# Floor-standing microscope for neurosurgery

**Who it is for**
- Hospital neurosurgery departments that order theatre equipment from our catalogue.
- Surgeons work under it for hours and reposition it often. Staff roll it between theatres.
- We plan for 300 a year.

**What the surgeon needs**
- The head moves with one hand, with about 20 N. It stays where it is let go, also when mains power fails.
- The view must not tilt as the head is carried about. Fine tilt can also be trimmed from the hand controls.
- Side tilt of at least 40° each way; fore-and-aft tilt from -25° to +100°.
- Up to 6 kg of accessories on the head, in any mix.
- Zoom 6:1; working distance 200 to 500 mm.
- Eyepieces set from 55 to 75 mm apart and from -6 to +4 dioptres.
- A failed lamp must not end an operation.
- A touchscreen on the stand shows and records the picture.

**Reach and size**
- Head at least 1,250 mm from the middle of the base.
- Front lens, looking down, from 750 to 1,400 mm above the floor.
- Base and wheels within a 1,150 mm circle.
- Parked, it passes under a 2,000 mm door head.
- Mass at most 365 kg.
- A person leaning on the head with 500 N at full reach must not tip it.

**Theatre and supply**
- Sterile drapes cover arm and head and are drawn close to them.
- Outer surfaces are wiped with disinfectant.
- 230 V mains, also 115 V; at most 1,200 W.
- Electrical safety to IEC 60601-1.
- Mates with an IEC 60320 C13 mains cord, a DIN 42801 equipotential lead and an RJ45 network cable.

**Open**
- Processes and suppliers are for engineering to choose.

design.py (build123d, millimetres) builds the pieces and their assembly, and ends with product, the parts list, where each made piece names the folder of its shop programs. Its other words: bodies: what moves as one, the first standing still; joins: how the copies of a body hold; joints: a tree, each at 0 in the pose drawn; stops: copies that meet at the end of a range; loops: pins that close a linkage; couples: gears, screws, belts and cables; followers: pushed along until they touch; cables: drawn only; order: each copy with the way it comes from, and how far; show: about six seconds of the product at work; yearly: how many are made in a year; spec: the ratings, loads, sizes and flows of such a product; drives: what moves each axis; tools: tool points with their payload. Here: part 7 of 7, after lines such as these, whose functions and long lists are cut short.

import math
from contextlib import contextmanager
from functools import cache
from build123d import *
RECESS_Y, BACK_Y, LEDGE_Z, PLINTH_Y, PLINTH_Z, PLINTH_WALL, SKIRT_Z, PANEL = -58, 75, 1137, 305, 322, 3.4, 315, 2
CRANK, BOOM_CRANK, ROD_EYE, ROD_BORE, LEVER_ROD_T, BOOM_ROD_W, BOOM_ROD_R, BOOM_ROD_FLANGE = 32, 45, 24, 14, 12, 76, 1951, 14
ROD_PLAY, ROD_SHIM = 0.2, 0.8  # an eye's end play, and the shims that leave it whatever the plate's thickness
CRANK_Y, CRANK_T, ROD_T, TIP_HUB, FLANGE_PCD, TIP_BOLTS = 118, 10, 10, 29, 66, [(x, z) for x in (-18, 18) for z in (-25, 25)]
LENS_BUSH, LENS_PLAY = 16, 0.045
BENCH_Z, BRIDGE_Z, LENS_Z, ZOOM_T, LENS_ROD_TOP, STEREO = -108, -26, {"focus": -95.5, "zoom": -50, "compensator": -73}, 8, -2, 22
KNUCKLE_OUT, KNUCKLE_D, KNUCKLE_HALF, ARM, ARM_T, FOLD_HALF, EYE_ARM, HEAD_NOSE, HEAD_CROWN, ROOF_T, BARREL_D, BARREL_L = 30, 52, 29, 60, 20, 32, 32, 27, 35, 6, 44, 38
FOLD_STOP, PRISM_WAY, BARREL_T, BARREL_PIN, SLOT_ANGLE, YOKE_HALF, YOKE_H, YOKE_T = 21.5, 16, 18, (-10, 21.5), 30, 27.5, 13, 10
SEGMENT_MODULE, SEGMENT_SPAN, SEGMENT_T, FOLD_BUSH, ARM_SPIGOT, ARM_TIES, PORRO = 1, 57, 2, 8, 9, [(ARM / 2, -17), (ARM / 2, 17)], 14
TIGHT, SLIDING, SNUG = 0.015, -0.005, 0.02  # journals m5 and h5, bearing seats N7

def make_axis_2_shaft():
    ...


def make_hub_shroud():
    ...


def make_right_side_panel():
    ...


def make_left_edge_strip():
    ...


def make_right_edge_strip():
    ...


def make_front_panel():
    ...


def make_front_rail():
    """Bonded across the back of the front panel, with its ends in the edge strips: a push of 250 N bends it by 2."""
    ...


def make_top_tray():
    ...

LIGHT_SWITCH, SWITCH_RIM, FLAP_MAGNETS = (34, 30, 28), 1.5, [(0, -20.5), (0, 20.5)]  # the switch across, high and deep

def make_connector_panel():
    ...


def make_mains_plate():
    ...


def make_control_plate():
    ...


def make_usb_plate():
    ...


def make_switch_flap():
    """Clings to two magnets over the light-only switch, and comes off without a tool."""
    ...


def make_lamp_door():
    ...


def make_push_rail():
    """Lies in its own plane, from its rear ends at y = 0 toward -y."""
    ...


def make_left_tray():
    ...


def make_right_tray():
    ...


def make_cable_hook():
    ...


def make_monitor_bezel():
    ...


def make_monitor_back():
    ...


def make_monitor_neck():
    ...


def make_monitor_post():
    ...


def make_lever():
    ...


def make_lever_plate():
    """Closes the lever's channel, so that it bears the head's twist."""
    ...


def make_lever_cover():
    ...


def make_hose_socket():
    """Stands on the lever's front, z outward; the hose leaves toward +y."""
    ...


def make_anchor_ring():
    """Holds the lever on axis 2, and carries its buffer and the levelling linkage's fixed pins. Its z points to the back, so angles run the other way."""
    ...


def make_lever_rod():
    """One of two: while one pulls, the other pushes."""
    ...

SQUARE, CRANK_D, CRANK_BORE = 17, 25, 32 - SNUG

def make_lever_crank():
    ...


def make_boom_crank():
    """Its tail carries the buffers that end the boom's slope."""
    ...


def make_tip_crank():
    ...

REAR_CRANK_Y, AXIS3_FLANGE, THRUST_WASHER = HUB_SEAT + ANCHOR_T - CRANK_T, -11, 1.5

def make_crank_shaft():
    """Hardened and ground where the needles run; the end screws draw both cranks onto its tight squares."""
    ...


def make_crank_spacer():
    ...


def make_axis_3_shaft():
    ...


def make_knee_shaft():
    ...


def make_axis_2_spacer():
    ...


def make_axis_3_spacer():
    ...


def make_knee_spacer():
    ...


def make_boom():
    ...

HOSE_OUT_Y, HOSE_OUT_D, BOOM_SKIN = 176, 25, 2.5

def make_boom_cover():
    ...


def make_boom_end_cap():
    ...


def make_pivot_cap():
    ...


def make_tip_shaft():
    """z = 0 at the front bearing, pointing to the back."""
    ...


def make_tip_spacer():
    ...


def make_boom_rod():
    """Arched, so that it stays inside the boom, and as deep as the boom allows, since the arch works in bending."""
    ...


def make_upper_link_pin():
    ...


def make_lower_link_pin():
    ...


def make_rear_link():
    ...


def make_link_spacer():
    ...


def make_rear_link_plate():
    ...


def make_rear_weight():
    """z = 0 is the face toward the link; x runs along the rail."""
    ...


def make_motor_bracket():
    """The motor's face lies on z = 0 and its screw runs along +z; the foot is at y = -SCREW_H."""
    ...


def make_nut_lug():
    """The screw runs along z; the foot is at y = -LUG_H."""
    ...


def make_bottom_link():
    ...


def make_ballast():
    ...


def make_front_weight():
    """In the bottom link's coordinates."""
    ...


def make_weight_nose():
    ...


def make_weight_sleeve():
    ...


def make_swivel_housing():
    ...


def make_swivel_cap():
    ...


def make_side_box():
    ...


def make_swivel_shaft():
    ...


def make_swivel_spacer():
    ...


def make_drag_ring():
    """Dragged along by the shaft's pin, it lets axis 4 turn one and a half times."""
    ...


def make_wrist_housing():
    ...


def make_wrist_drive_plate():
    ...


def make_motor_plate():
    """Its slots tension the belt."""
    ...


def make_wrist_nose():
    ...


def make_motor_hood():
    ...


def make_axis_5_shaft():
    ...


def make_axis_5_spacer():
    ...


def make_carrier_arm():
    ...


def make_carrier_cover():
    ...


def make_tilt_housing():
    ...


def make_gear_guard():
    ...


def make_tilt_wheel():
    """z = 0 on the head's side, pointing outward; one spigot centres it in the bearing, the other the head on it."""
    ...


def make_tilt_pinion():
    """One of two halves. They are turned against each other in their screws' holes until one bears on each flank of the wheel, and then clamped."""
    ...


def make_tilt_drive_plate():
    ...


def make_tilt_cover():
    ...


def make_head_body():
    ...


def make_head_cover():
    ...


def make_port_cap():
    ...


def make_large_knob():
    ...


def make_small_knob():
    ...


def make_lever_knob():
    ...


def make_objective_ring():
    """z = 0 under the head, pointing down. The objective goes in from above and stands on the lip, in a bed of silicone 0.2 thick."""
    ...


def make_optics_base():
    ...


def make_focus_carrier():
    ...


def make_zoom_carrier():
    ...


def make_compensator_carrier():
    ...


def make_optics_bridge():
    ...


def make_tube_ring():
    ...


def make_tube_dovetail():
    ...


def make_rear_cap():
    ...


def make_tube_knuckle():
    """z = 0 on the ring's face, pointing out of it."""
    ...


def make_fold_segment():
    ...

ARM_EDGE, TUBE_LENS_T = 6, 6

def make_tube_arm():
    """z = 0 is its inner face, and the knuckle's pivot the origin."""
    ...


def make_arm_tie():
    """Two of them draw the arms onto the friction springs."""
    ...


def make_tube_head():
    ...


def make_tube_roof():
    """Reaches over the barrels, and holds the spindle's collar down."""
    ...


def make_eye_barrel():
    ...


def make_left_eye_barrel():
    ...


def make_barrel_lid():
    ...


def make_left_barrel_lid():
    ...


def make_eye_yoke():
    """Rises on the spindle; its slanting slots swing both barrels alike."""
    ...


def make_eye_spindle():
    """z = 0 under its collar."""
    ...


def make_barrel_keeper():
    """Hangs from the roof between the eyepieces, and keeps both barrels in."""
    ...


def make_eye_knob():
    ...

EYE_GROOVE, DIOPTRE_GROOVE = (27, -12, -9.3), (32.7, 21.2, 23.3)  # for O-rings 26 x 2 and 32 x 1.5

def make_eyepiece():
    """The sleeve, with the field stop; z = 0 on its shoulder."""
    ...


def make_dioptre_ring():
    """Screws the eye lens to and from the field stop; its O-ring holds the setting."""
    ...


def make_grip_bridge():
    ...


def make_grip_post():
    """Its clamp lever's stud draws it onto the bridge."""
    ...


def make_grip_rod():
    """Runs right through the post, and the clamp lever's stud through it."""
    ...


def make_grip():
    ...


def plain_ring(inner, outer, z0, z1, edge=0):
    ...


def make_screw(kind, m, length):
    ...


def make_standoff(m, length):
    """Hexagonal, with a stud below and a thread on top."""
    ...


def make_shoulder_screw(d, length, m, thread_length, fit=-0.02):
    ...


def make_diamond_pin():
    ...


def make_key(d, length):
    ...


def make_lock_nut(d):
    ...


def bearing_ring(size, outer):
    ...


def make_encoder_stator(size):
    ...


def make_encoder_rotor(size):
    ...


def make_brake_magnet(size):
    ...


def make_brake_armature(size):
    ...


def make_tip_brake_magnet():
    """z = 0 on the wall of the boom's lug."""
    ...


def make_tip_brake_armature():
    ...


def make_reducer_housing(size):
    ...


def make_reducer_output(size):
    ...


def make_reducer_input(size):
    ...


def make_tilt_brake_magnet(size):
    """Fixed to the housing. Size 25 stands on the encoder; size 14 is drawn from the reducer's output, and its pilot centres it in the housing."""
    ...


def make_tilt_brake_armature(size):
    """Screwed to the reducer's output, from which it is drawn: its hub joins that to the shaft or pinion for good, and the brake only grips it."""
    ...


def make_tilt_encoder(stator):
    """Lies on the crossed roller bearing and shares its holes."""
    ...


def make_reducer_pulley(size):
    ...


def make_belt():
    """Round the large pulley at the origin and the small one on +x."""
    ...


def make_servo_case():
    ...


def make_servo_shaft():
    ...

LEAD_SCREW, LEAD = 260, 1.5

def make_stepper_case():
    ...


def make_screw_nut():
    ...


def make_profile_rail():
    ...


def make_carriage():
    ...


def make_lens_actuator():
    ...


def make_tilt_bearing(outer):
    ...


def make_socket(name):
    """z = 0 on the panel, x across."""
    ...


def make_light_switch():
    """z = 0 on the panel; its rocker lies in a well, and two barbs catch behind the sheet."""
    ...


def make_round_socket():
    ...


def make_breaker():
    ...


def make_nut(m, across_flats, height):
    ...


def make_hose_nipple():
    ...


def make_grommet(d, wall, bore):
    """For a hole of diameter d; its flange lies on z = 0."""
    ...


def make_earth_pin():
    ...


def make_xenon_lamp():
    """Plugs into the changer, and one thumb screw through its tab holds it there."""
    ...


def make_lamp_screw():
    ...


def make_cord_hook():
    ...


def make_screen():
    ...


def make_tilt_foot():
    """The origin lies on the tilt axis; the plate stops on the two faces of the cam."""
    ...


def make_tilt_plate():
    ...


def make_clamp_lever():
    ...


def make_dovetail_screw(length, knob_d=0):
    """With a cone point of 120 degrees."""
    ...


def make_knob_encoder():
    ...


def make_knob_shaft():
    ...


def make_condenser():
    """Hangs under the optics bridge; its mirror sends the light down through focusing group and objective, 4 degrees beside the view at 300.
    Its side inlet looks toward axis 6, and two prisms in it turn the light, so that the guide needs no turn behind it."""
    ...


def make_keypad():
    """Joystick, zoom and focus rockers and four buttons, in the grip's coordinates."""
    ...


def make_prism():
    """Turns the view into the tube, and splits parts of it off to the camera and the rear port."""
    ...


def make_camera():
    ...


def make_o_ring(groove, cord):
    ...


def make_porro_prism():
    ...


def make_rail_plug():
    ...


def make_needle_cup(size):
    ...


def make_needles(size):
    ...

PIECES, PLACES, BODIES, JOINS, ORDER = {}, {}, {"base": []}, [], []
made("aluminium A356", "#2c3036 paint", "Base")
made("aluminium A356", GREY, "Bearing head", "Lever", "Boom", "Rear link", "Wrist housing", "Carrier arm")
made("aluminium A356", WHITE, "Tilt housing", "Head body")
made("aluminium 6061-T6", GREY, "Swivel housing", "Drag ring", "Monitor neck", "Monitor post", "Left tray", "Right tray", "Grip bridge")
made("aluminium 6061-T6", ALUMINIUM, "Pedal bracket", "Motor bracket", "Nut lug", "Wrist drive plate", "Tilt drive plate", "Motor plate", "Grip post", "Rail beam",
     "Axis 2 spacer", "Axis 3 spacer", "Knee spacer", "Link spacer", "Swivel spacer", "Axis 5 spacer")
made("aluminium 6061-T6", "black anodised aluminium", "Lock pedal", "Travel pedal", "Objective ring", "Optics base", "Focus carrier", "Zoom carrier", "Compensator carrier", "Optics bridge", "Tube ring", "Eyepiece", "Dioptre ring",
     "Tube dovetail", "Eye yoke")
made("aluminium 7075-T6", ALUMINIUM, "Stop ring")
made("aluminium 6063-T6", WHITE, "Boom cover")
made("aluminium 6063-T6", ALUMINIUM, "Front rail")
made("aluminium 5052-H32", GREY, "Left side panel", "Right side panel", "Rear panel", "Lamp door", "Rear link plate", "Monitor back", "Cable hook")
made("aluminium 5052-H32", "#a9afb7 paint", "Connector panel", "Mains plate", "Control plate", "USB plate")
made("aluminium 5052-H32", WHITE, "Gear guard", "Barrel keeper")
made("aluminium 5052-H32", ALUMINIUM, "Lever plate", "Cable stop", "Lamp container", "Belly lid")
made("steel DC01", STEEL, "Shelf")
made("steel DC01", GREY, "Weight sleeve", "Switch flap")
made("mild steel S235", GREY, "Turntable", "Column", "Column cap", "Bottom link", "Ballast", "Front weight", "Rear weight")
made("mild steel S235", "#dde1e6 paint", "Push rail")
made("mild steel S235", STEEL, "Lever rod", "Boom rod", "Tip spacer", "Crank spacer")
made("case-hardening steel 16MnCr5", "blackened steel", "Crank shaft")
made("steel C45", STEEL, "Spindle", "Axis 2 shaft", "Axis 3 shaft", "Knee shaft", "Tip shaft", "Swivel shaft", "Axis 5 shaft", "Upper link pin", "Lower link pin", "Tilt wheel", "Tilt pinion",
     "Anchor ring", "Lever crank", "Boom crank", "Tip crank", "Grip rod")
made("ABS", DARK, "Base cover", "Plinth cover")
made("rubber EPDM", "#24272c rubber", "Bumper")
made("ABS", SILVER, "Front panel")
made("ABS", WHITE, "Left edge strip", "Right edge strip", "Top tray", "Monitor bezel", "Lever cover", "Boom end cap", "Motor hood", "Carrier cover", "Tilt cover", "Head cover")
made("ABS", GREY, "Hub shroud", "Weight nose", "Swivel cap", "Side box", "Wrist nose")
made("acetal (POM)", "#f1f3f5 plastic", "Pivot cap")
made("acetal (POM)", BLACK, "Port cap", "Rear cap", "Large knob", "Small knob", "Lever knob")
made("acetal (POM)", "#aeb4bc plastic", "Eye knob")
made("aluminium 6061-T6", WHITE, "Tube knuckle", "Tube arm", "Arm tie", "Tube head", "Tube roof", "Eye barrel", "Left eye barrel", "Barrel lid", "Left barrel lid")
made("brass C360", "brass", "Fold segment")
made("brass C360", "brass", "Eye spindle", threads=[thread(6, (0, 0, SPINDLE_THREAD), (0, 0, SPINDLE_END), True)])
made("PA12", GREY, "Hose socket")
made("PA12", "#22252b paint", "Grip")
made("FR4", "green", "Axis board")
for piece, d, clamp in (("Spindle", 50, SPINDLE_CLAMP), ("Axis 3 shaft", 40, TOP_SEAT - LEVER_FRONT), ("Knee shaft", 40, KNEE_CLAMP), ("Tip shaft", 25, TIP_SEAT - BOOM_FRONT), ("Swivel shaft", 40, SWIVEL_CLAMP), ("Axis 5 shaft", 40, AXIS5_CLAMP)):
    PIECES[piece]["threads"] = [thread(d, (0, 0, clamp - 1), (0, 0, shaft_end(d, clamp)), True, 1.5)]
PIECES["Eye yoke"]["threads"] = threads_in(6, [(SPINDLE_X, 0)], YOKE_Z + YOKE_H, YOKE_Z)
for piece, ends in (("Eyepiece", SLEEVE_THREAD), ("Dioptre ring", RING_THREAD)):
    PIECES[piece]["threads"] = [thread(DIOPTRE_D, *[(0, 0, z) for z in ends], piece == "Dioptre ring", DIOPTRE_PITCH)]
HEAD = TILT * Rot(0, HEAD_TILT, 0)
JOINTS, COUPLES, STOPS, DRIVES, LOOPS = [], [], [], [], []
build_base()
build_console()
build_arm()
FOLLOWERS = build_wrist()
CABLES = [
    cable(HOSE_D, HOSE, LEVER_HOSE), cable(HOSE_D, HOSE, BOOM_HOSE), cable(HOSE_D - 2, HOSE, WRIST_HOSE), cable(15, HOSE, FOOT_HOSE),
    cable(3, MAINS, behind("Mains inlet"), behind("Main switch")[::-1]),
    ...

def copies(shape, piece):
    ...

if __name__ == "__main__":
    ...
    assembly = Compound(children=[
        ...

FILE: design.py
        *copies(make_left_edge_strip(), "Left edge strip"),  # Left edge strip
        *copies(make_screw("Button screw", 6, 10), "Button screw M6x10"),  # Button screw M6x10
        *copies(make_front_panel(), "Front panel"),  # Front panel
        *copies(make_front_rail(), "Front rail"),  # Front rail
        *copies(make_left_tray(), "Left tray"),  # Left tray
        *copies(make_screw("Cap screw", 6, 30), "Cap screw M6x30"),  # Cap screw M6x30
        *copies(make_screw("Cap screw", 6, 35), "Cap screw M6x35"),  # Cap screw M6x35
        *copies(make_right_side_panel(), "Right side panel"),  # Right side panel
        *copies(make_right_edge_strip(), "Right edge strip"),  # Right edge strip
        *copies(make_right_tray(), "Right tray"),  # Right tray
        *copies(make_cable_hook(), "Cable hook"),  # Cable hook
        *copies(make_push_rail(), "Push rail"),  # Push rail
        *copies(make_rail_plug(), "Rail plug"),  # Rail plug
        *copies(make_screw("Cap screw", 6, 14), "Cap screw M6x14"),  # Cap screw M6x14
        *copies(make_connector_panel(), "Connector panel"),  # Connector panel
        *copies(make_mains_plate(), "Mains plate"),  # Mains plate
        *copies(make_control_plate(), "Control plate"),  # Control plate
        *copies(plain_ring(3.2, 6, 0, 0.4), "Toothed washer M3"),  # Toothed washer M3
        *copies(make_screw("Button screw", 3, 8), "Button screw M3x8"),  # Button screw M3x8
        *copies(make_earth_pin(), "Earth pin"),  # Earth pin
        *copies(make_socket("Mains inlet"), "Mains inlet"),  # Mains inlet
        *copies(make_socket("Main switch"), "Main switch"),  # Main switch
        *copies(make_socket("Voltage indicator"), "Voltage indicator"),  # Voltage indicator
        *copies(make_socket("Foot control socket"), "Foot control socket"),  # Foot control socket
        *copies(make_socket("Network socket"), "Network socket"),  # Network socket
        *copies(make_screw("Button screw", 3, 6), "Button screw M3x6"),  # Button screw M3x6
        *copies(make_socket("Navigation socket"), "Navigation socket"),  # Navigation socket
        *copies(make_round_socket(), "Round socket"),  # Round socket
        *copies(make_nut(12, 14, 2.5), "Panel nut M12"),  # Panel nut M12
        *copies(make_breaker(), "Breaker"),  # Breaker
        *copies(make_nut(8, 10, 2.5), "Panel nut M8"),  # Panel nut M8
        *copies(make_breaker(), "Branch breaker"),  # Branch breaker
        *copies(make_light_switch(), "Light switch"),  # Light switch
        *copies(plain_ring(0, 6, 0, SWITCH_RIM, 0.2), "Flap magnet"),  # Flap magnet
        *copies(make_switch_flap(), "Switch flap"),  # Switch flap
        *copies(make_usb_plate(), "USB plate"),  # USB plate
        *copies(make_socket("USB sockets"), "USB sockets"),  # USB sockets
        *copies(make_cord_hook(), "Cord hook"),  # Cord hook
        *copies(make_xenon_lamp(), "Xenon lamp"),  # Xenon lamp
        *copies(make_lamp_screw(), "Lamp screw"),  # Lamp screw
        *copies(make_lamp_door(), "Lamp door"),  # Lamp door
        *copies(make_top_tray(), "Top tray"),  # Top tray
        *copies(make_grommet(16, 6, 6), "Cable clamp 6"),  # Cable clamp 6
        *copies(make_screw("Countersunk screw", 4, 12), "Countersunk screw M4x12"),  # Countersunk screw M4x12
        *copies(plain_ring(0, 6 + 0.012, 0, 14, 0.4), "Dowel 6x14"),  # Dowel 6x14
        *copies(make_monitor_neck(), "Monitor neck"),  # Monitor neck
        *copies(make_monitor_post(), "Monitor post"),  # Monitor post
        *copies(make_shoulder_screw(10, 16, 8, 7), "Neck screw"),  # Neck screw
        *copies(make_tilt_foot(), "Tilt hinge foot"),  # Tilt hinge foot
        *copies(make_tilt_plate(), "Tilt hinge plate"),  # Tilt hinge plate
        *copies(make_screw("Cap screw", 5, 16), "Cap screw M5x16"),  # Cap screw M5x16
        *copies(make_monitor_bezel(), "Monitor bezel"),  # Monitor bezel
        *copies(make_screen(), "Touchscreen"),  # Touchscreen
        *copies(make_standoff(3, 40), "Standoff M3x40"),  # Standoff M3x40
        *copies(make_monitor_back(), "Monitor back"),  # Monitor back
        *copies(make_grommet(16, PANEL, 6), "Cable clamp 2"),  # Cable clamp 2
        *copies(make_screw("Cap screw", 4, 12), "Cap screw M4x12"),  # Cap screw M4x12
        *copies(make_hub_shroud(), "Hub shroud"),  # Hub shroud
        *copies(make_axis_2_shaft(), "Axis 2 shaft"),  # Axis 2 shaft
        *copies(make_screw("Cap screw", 8, 30), "Cap screw M8x30"),  # Cap screw M8x30
        *copies(make_lever(), "Lever"),  # Lever
        *copies(bearing_ring("6008", True), "Bearing 6008 outer ring"),  # Bearing 6008 outer ring
        *copies(bearing_ring("6008", False), "Bearing 6008 inner ring"),  # Bearing 6008 inner ring
        *copies(make_axis_3_spacer(), "Axis 3 spacer"),  # Axis 3 spacer
        *copies(bearing_ring("6010", True), "Bearing 6010 outer ring"),  # Bearing 6010 outer ring
        *copies(bearing_ring("6010", False), "Bearing 6010 inner ring"),  # Bearing 6010 inner ring
        *copies(make_axis_2_spacer(), "Axis 2 spacer"),  # Axis 2 spacer
        *copies(make_knee_spacer(), "Knee spacer"),  # Knee spacer
        *copies(make_hose_socket(), "Hose socket"),  # Hose socket
        *copies(make_screw("Button screw", 4, 16), "Button screw M4x16"),  # Button screw M4x16
        *copies(make_bottom_link(), "Bottom link"),  # Bottom link
        *copies(make_knee_shaft(), "Knee shaft"),  # Knee shaft
        *copies(make_screw("Countersunk screw", 6, 16), "Countersunk screw M6x16"),  # Countersunk screw M6x16
        *copies(make_lower_link_pin(), "Lower link pin"),  # Lower link pin
        *copies(make_ballast(), "Ballast"),  # Ballast
        *copies(make_screw("Cap screw", 10, 30), "Cap screw M10x30"),  # Cap screw M10x30
        *copies(make_profile_rail(), "Profile rail"),  # Profile rail
        *copies(make_carriage(), "Carriage"),  # Carriage
        *copies(make_stepper_case(), "Stepper"),  # Stepper
        *copies(plain_ring(0, 8, -39.95, LEAD_SCREW), "Lead screw"),  # Lead screw
        *copies(make_screw_nut(), "Screw nut"),  # Screw nut
        *copies(make_motor_bracket(), "Motor bracket"),  # Motor bracket
        *copies(make_screw("Cap screw", 3, 12), "Cap screw M3x12"),  # Cap screw M3x12
        *copies(make_nut_lug(), "Nut lug"),  # Nut lug
        *copies(make_front_weight(), "Front weight"),  # Front weight
        *copies(make_screw("Cap screw", 6, 60), "Cap screw M6x60"),  # Cap screw M6x60
        *copies(make_screw("Cap screw", 5, 60), "Cap screw M5x60"),  # Cap screw M5x60
        *copies(make_weight_nose(), "Weight nose"),  # Weight nose
        *copies(make_weight_sleeve(), "Weight sleeve"),  # Weight sleeve
        *copies(make_encoder_stator("medium"), "Encoder stator medium"),  # Encoder stator medium
        *copies(make_encoder_rotor("medium"), "Encoder rotor medium"),  # Encoder rotor medium
        *copies(make_key(40, 36), "Key 12x36"),  # Key 12x36
        *copies(make_brake_magnet("medium"), "Brake magnet medium"),  # Brake magnet medium
        *copies(make_brake_armature("medium"), "Brake armature medium"),  # Brake armature medium
        *copies(make_lock_nut(40), "Lock nut M40"),  # Lock nut M40
        *copies(make_anchor_ring(), "Anchor ring"),  # Anchor ring
        *copies(plain_ring(0, 6 + 0.012, 0, 20, 0.4), "Dowel 6x20"),  # Dowel 6x20
        *copies(make_diamond_pin(), "Diamond pin"),  # Diamond pin
        *copies(make_boom(), "Boom"),  # Boom
        *copies(make_upper_link_pin(), "Upper link pin"),  # Upper link pin
        *copies(bearing_ring("6007", True), "Bearing 6007 outer ring"),  # Bearing 6007 outer ring
        *copies(bearing_ring("6007", False), "Bearing 6007 inner ring"),  # Bearing 6007 inner ring
        *copies(make_hose_nipple(), "Hose nipple"),  # Hose nipple
        *copies(make_tip_brake_magnet(), "Tip brake magnet"),  # Tip brake magnet
        *copies(make_tip_brake_armature(), "Tip brake armature"),  # Tip brake armature
        *copies(make_screw("Cap screw", 5, 25), "Cap screw M5x25"),  # Cap screw M5x25
        *copies(make_boom_rod(), "Boom rod"),  # Boom rod
        *copies(make_boom_crank(), "Boom crank"),  # Boom crank
        *copies(plain_ring(0, 10 + 0.012, 0, 28, 0.4), "Dowel 10x28"),  # Dowel 10x28
        *copies(make_needle_cup("HK1010"), "Needle cup HK1010"),  # Needle cup HK1010
        *copies(make_needles("HK1010"), "Needles HK1010"),  # Needles HK1010
        *copies(make_shoulder_screw(10, ROD_T + ROD_PLAY + ROD_SHIM, 8, 9, SLIDING), "Rod pin"),  # Rod pin
        *copies(plain_ring(10.1, 16, 0, ROD_SHIM), "Rod shim"),  # Rod shim
        *copies(make_tip_crank(), "Tip crank"),  # Tip crank
        *copies(make_crank_spacer(), "Crank spacer"),  # Crank spacer
        *copies(plain_ring(CRANK_D + 0.1, 38, 0, THRUST_WASHER), "Thrust washer"),  # Thrust washer
        *copies(make_axis_3_shaft(), "Axis 3 shaft"),  # Axis 3 shaft
        *copies(make_needle_cup("HK2520"), "Needle cup HK2520"),  # Needle cup HK2520
        *copies(make_needles("HK2520"), "Needles HK2520"),  # Needles HK2520
        *copies(plain_ring(0, 10 + 0.012, 0, 30, 0.4), "Dowel 10x30"),  # Dowel 10x30
        *copies(make_swivel_housing(), "Swivel housing"),  # Swivel housing
        *copies(make_swivel_spacer(), "Swivel spacer"),  # Swivel spacer
        *copies(make_tip_shaft(), "Tip shaft"),  # Tip shaft
        *copies(make_key(25, 56), "Key 8x56"),  # Key 8x56
        *copies(make_tip_spacer(), "Tip spacer"),  # Tip spacer
        *copies(bearing_ring("6005", True), "Bearing 6005 outer ring"),  # Bearing 6005 outer ring
        *copies(bearing_ring("6005", False), "Bearing 6005 inner ring"),  # Bearing 6005 inner ring
        *copies(make_lock_nut(25), "Lock nut M25"),  # Lock nut M25
        *copies(make_pivot_cap(), "Pivot cap"),  # Pivot cap
        *copies(make_crank_shaft(), "Crank shaft"),  # Crank shaft
        *copies(plain_ring(8.4, 24, 0, 2), "Large washer M8"),  # Large washer M8
        *copies(make_screw("Cap screw", 8, 16), "Cap screw M8x16"),  # Cap screw M8x16
        *copies(make_lever_crank(), "Lever crank"),  # Lever crank
        *copies(make_lever_rod(), "Lever rod"),  # Lever rod
        *copies(make_needle_cup("HK1012"), "Needle cup HK1012"),  # Needle cup HK1012
        *copies(make_needles("HK1012"), "Needles HK1012"),  # Needles HK1012
        *copies(make_shoulder_screw(10, LEVER_ROD_T + ROD_PLAY + ROD_SHIM, 8, 9, SLIDING), "Long rod pin"),  # Long rod pin
        *copies(make_lever_plate(), "Lever plate"),  # Lever plate
        *copies(make_screw("Cap screw", 3, 8), "Cap screw M3x8"),  # Cap screw M3x8
        *copies(make_lever_cover(), "Lever cover"),  # Lever cover
        *copies(plain_ring(4.3, 9, 0, 0.8), "Cover spacer"),  # Cover spacer
        *copies(make_boom_cover(), "Boom cover"),  # Boom cover
        *copies(make_grommet(HOSE_OUT_D, BOOM_SKIN, 21), "Grommet 25"),  # Grommet 25
        *copies(make_screw("Countersunk screw", 6, 90), "Countersunk screw M6x90"),  # Countersunk screw M6x90
        *copies(make_boom_end_cap(), "Boom end cap"),  # Boom end cap
        *copies(make_rear_link(), "Rear link"),  # Rear link
        *copies(bearing_ring("6004", True), "Bearing 6004 outer ring"),  # Bearing 6004 outer ring
        *copies(bearing_ring("6004", False), "Bearing 6004 inner ring"),  # Bearing 6004 inner ring
        *copies(make_link_spacer(), "Link spacer"),  # Link spacer
        *copies(make_screw("Countersunk screw", 4, 14), "Countersunk screw M4x14"),  # Countersunk screw M4x14
        *copies(make_rear_weight(), "Rear weight"),  # Rear weight
        *copies(make_screw("Cap screw", 6, 40), "Cap screw M6x40"),  # Cap screw M6x40
        *copies(make_rear_link_plate(), "Rear link plate"),  # Rear link plate
        *copies(make_grommet(9, PANEL, 6), "Grommet 9"),  # Grommet 9
        *copies(make_wrist_housing(), "Wrist housing"),  # Wrist housing
        *copies(make_axis_5_spacer(), "Axis 5 spacer"),  # Axis 5 spacer
        *copies(make_carrier_arm(), "Carrier arm"),  # Carrier arm
        *copies(make_axis_5_shaft(), "Axis 5 shaft"),  # Axis 5 shaft
        *copies(plain_ring(0, 6 + 0.012, 0, 16, 0.4), "Dowel 6x16"),  # Dowel 6x16
        *copies(make_key(25, 25), "Key 8x25"),  # Key 8x25
        *copies(make_encoder_stator("small"), "Encoder stator small"),  # Encoder stator small
        *copies(make_encoder_rotor("small"), "Encoder rotor small"),  # Encoder rotor small
        *copies(make_tilt_brake_magnet(25), "Tilt brake 25 magnet"),  # Tilt brake 25 magnet
        *copies(make_screw("Cap screw", 4, 45), "Cap screw M4x45"),  # Cap screw M4x45
        *copies(make_wrist_drive_plate(), "Wrist drive plate"),  # Wrist drive plate
        *copies(make_grommet(12, 8, 9), "Grommet 12"),  # Grommet 12
        *copies(make_reducer_housing(25), "Reducer 25 housing"),  # Reducer 25 housing
        *copies(make_reducer_output(25), "Reducer 25 output"),  # Reducer 25 output
        *copies(make_reducer_input(25), "Reducer 25 input"),  # Reducer 25 input
        *copies(make_tilt_brake_armature(25), "Tilt brake 25 armature"),  # Tilt brake 25 armature
        *copies(make_reducer_pulley(25), "Reducer 25 pulley"),  # Reducer 25 pulley
        *copies(make_screw("Cap screw", 3, 10), "Cap screw M3x10"),  # Cap screw M3x10
        *copies(make_standoff(4, 37), "Standoff M4x37"),  # Standoff M4x37
        *copies(make_servo_case(), "Servo motor"),  # Servo motor
        *copies(make_servo_shaft(), "Servo shaft"),  # Servo shaft
        *copies(make_motor_plate(), "Motor plate"),  # Motor plate
        *copies(make_screw("Countersunk screw", 3, 8), "Countersunk screw M3x8"),  # Countersunk screw M3x8
        *copies(make_belt(), "Timing belt"),  # Timing belt
        *copies(make_motor_hood(), "Motor hood"),  # Motor hood
        *copies(make_standoff(3, 60), "Standoff M3x60"),  # Standoff M3x60
        *copies(make_wrist_nose(), "Wrist nose"),  # Wrist nose
        *copies(make_swivel_shaft(), "Swivel shaft"),  # Swivel shaft
        *copies(make_screw("Countersunk screw", 6, 20), "Countersunk screw M6x20"),  # Countersunk screw M6x20
        *copies(make_drag_ring(), "Drag ring"),  # Drag ring
        *copies(plain_ring(0, 6 + 0.012, 0, 18, 0.4), "Dowel 6x18"),  # Dowel 6x18
        *copies(make_key(40, 20), "Key 12x20"),  # Key 12x20
        *copies(make_brake_magnet("small"), "Brake magnet small"),  # Brake magnet small
        *copies(make_brake_armature("small"), "Brake armature small"),  # Brake armature small
        *copies(make_screw("Cap screw", 4, 20), "Cap screw M4x20"),  # Cap screw M4x20
        *copies(make_swivel_cap(), "Swivel cap"),  # Swivel cap
        *copies(make_side_box(), "Side box"),  # Side box
        *copies(make_tilt_housing(), "Tilt housing"),  # Tilt housing
        *copies(make_tilt_bearing(True), "Tilt bearing outer ring"),  # Tilt bearing outer ring
        *copies(make_tilt_bearing(False), "Tilt bearing inner ring"),  # Tilt bearing inner ring
        *copies(make_tilt_encoder(True), "Tilt encoder stator"),  # Tilt encoder stator
        *copies(make_tilt_encoder(False), "Tilt encoder rotor"),  # Tilt encoder rotor
        *copies(make_screw("Cap screw", 4, 25), "Cap screw M4x25"),  # Cap screw M4x25
        *copies(make_standoff(4, 27), "Standoff M4x27"),  # Standoff M4x27
        *copies(make_tilt_drive_plate(), "Tilt drive plate"),  # Tilt drive plate
        *copies(make_reducer_housing(14), "Reducer 14 housing"),  # Reducer 14 housing
        *copies(make_reducer_output(14), "Reducer 14 output"),  # Reducer 14 output
        *copies(make_reducer_input(14), "Reducer 14 input"),  # Reducer 14 input
        *copies(make_tilt_brake_magnet(14), "Tilt brake 14 magnet"),  # Tilt brake 14 magnet
        *copies(make_tilt_brake_armature(14), "Tilt brake 14 armature"),  # Tilt brake 14 armature
        *copies(make_reducer_pulley(14), "Reducer 14 pulley"),  # Reducer 14 pulley
        *copies(make_standoff(4, 20), "Standoff M4x20"),  # Standoff M4x20
        *copies(make_screw("Countersunk screw", 3, 25), "Countersunk screw M3x25"),  # Countersunk screw M3x25
        *copies(make_tilt_pinion(), "Tilt pinion"),  # Tilt pinion
        *copies(make_tilt_wheel(), "Tilt wheel"),  # Tilt wheel
        *copies(make_gear_guard(), "Gear guard"),  # Gear guard
        *copies(make_screw("Countersunk screw", 6, 25), "Countersunk screw M6x25"),  # Countersunk screw M6x25
        *copies(make_carrier_cover(), "Carrier cover"),  # Carrier cover
        *copies(make_head_body(), "Head body"),  # Head body
        *copies(make_standoff(3, 6), "Standoff M3x6"),  # Standoff M3x6
        *copies(make_grip_bridge(), "Grip bridge"),  # Grip bridge
        *copies(make_screw("Cap screw", 5, 12), "Cap screw M5x12"),  # Cap screw M5x12
        *copies(make_tube_ring(), "Tube ring"),  # Tube ring
        *copies(plain_ring(0, 3 + 0.012, 0, 10, 0.4), "Dowel 3x10"),  # Dowel 3x10
        *copies(make_rear_cap(), "Rear cap"),  # Rear cap
        *copies(make_tube_knuckle(), "Tube knuckle"),  # Tube knuckle
        *copies(plain_ring(0, 19.9, 0, 38, 0.5), "Knuckle prism"),  # Knuckle prism
        *copies(plain_ring(26.02, 30.04, 0, FOLD_BUSH, 0.3), "Fold bush"),  # Fold bush
        *copies(make_fold_segment(), "Fold segment"),  # Fold segment
        *copies(make_tube_dovetail(), "Tube dovetail"),  # Tube dovetail
        *copies(plain_ring(0, 16, 0, 2, 0.2), "Tube window"),  # Tube window
        *copies(make_screw("Countersunk screw", 4, 20), "Countersunk screw M4x20"),  # Countersunk screw M4x20
        *copies(make_tube_head(), "Tube head"),  # Tube head
        *copies(plain_ring(0, 19.9, 0, 38, 0.5), "Fold prism"),  # Fold prism
        *copies(make_eye_yoke(), "Eye yoke"),  # Eye yoke
        *copies(make_eye_spindle(), "Eye spindle"),  # Eye spindle
        *copies(make_left_eye_barrel(), "Left eye barrel"),  # Left eye barrel
        *copies(make_porro_prism(), "Eye prism"),  # Eye prism
        *copies(plain_ring(0, 4 + 0.012, 0, 12, 0.4), "Dowel 4x12"),  # Dowel 4x12
        *copies(make_left_barrel_lid(), "Left barrel lid"),  # Left barrel lid
        *copies(make_eyepiece(), "Eyepiece"),  # Eyepiece
        *copies(make_o_ring(EYE_GROOVE, 2), "O ring"),  # O ring
        *copies(make_dioptre_ring(), "Dioptre ring"),  # Dioptre ring
        *copies(plain_ring(0, 28, 0, 20, 0.5), "Eye lens"),  # Eye lens

        *copies(make_o_ring(DIOPTRE_GROOVE, 1.5), "Dioptre O ring"),  # Dioptre O ring
        *copies(make_eye_barrel(), "Eye barrel"),  # Eye barrel
        *copies(make_barrel_lid(), "Barrel lid"),  # Barrel lid
        *copies(make_tube_roof(), "Tube roof"),  # Tube roof
        *copies(make_standoff(3, 18), "Standoff M3x18"),  # Standoff M3x18
        *copies(make_barrel_keeper(), "Barrel keeper"),  # Barrel keeper
        *copies(make_eye_knob(), "Eye knob"),  # Eye knob
        *copies(plain_ring(26.5, 36, 0, FOLD_HALF - KNUCKLE_HALF - SEGMENT_T), "Fold spring"),  # Fold spring
        *copies(make_tube_arm(), "Tube arm"),  # Tube arm
        *copies(plain_ring(0, PRISM_WAY - 0.1, 0, KNUCKLE_D / 2 + ARM + 7, 0.5), "Arm prism"),  # Arm prism
        *copies(plain_ring(0, 16, 0, TUBE_LENS_T, 0.5), "Tube lens"),  # Tube lens
        *copies(plain_ring(0, 4 + 0.012, 0, 10, 0.4), "Dowel 4x10"),  # Dowel 4x10
        *copies(make_arm_tie(), "Arm tie"),  # Arm tie
        *copies(make_screw("Cap screw", 3, 20), "Cap screw M3x20"),  # Cap screw M3x20
        *copies(make_dovetail_screw(12), "Ring set screw"),  # Ring set screw
        *copies(make_dovetail_screw(16, 12), "Tube screw"),  # Tube screw
        *copies(make_grip_post(), "Grip post"),  # Grip post
        *copies(make_grip_rod(), "Grip rod"),  # Grip rod
        *copies(make_grip(), "Grip"),  # Grip
        *copies(make_keypad(), "Grip keypad"),  # Grip keypad
        *copies(plain_ring(0, 8, 0, 15, 1), "Brake button"),  # Brake button
        *copies(make_clamp_lever(), "Clamp lever"),  # Clamp lever
        *copies(make_optics_base(), "Optics base"),  # Optics base
        *copies(plain_ring(0, 6 + 0.012, 0, 90, 0.4), "Dowel 6x90"),  # Dowel 6x90
        *copies(make_focus_carrier(), "Focus carrier"),  # Focus carrier
        *copies(plain_ring(6 + LENS_PLAY, 10.02, 0, LENS_BUSH, 0.3), "Slide bush"),  # Slide bush
        *copies(plain_ring(0, 54, 0, 8, 1), "Focus lens"),  # Focus lens
        *copies(make_compensator_carrier(), "Compensator carrier"),  # Compensator carrier
        *copies(plain_ring(0, 18, 0, 6, 0.5), "Compensator lens"),  # Compensator lens
        *copies(make_zoom_carrier(), "Zoom carrier"),  # Zoom carrier
        *copies(plain_ring(0, 12, 0, 6, 0.5), "Zoom lens"),  # Zoom lens
        *copies(make_optics_bridge(), "Optics bridge"),  # Optics bridge
        *copies(make_lens_actuator(), "Focus motor"),  # Focus motor
        *copies(plain_ring(0, 3, LENS_Z["focus"] + 2, LENS_ROD_TOP), "Focus rod"),  # Focus rod
        *copies(make_lens_actuator(), "Zoom motor"),  # Zoom motor
        *copies(plain_ring(0, 3, LENS_Z["zoom"] + 2, LENS_ROD_TOP), "Zoom rod"),  # Zoom rod
        *copies(make_lens_actuator(), "Compensator motor"),  # Compensator motor
        *copies(plain_ring(0, 3, LENS_Z["compensator"] + 2, LENS_ROD_TOP), "Compensator rod"),  # Compensator rod
        *copies(make_screw("Cap screw", 2, 10), "Cap screw M2x10"),  # Cap screw M2x10
        *copies(make_prism(), "Prism"),  # Prism
        *copies(make_camera(), "Camera"),  # Camera
        *copies(make_condenser(), "Condenser"),  # Condenser
        *copies(make_objective_ring(), "Objective ring"),  # Objective ring
        *copies(plain_ring(0, 58, 0, 8, 1), "Front lens"),  # Front lens
        *copies(make_head_cover(), "Head cover"),  # Head cover
        *copies(make_port_cap(), "Port cap"),  # Port cap
        *copies(make_knob_encoder(), "Knob encoder"),  # Knob encoder
        *copies(make_knob_shaft(), "Knob shaft"),  # Knob shaft
        *copies(make_nut(7, 10, 2), "Panel nut M7"),  # Panel nut M7
        *copies(make_large_knob(), "Large knob"),  # Large knob
        *copies(make_small_knob(), "Small knob"),  # Small knob
        *copies(make_lever_knob(), "Lever knob"),  # Lever knob
        *copies(make_standoff(4, 75), "Standoff M4x75"),  # Standoff M4x75
        *copies(make_tilt_cover(), "Tilt cover"),  # Tilt cover
    ])

product = {
    "name": "Floor-stand neurosurgical microscope",
    "yearly": 300,
    "pieces": PIECES,
    "bodies": BODIES,
    "joins": JOINS,
    "joints": JOINTS,
    "stops": STOPS,
    "loops": LOOPS,
    "couples": COUPLES,
    "followers": FOLLOWERS,
    "drives": DRIVES,
    "tools": [{"on": "Head body-1", "at": list(HEAD.position), "payload_kg": 6}],
    "cables": CABLES,
    "order": ORDER,
    "show": [{"move": {"axis 2": -28, "axis 3": 24, "monitor swivel": 25}, "seconds": 1.4},
             {"move": {"axis 1": -35, "axis 4": 110, "monitor tilt": 10}, "seconds": 1.3},
             {"move": {"axis 2": -42, "axis 3": 18, "axis 6": -14, "weight 1": 30, "weight 2": -60}, "seconds": 1.1},
             {"move": {"axis 5": 30, "axis 6": 50, "focus": 10, "zoom": 14, "compensator": 8, "tube fold": 24}, "seconds": 1.1},
             {"move": {"axis 5": -25, "axis 6": 70, "axis 4": 150, "tube fold": 38, "eye knob": -1440}, "seconds": 1.1}],
    "spec": {"grams": 365000, "volts": 230, "watts": 1200},
}
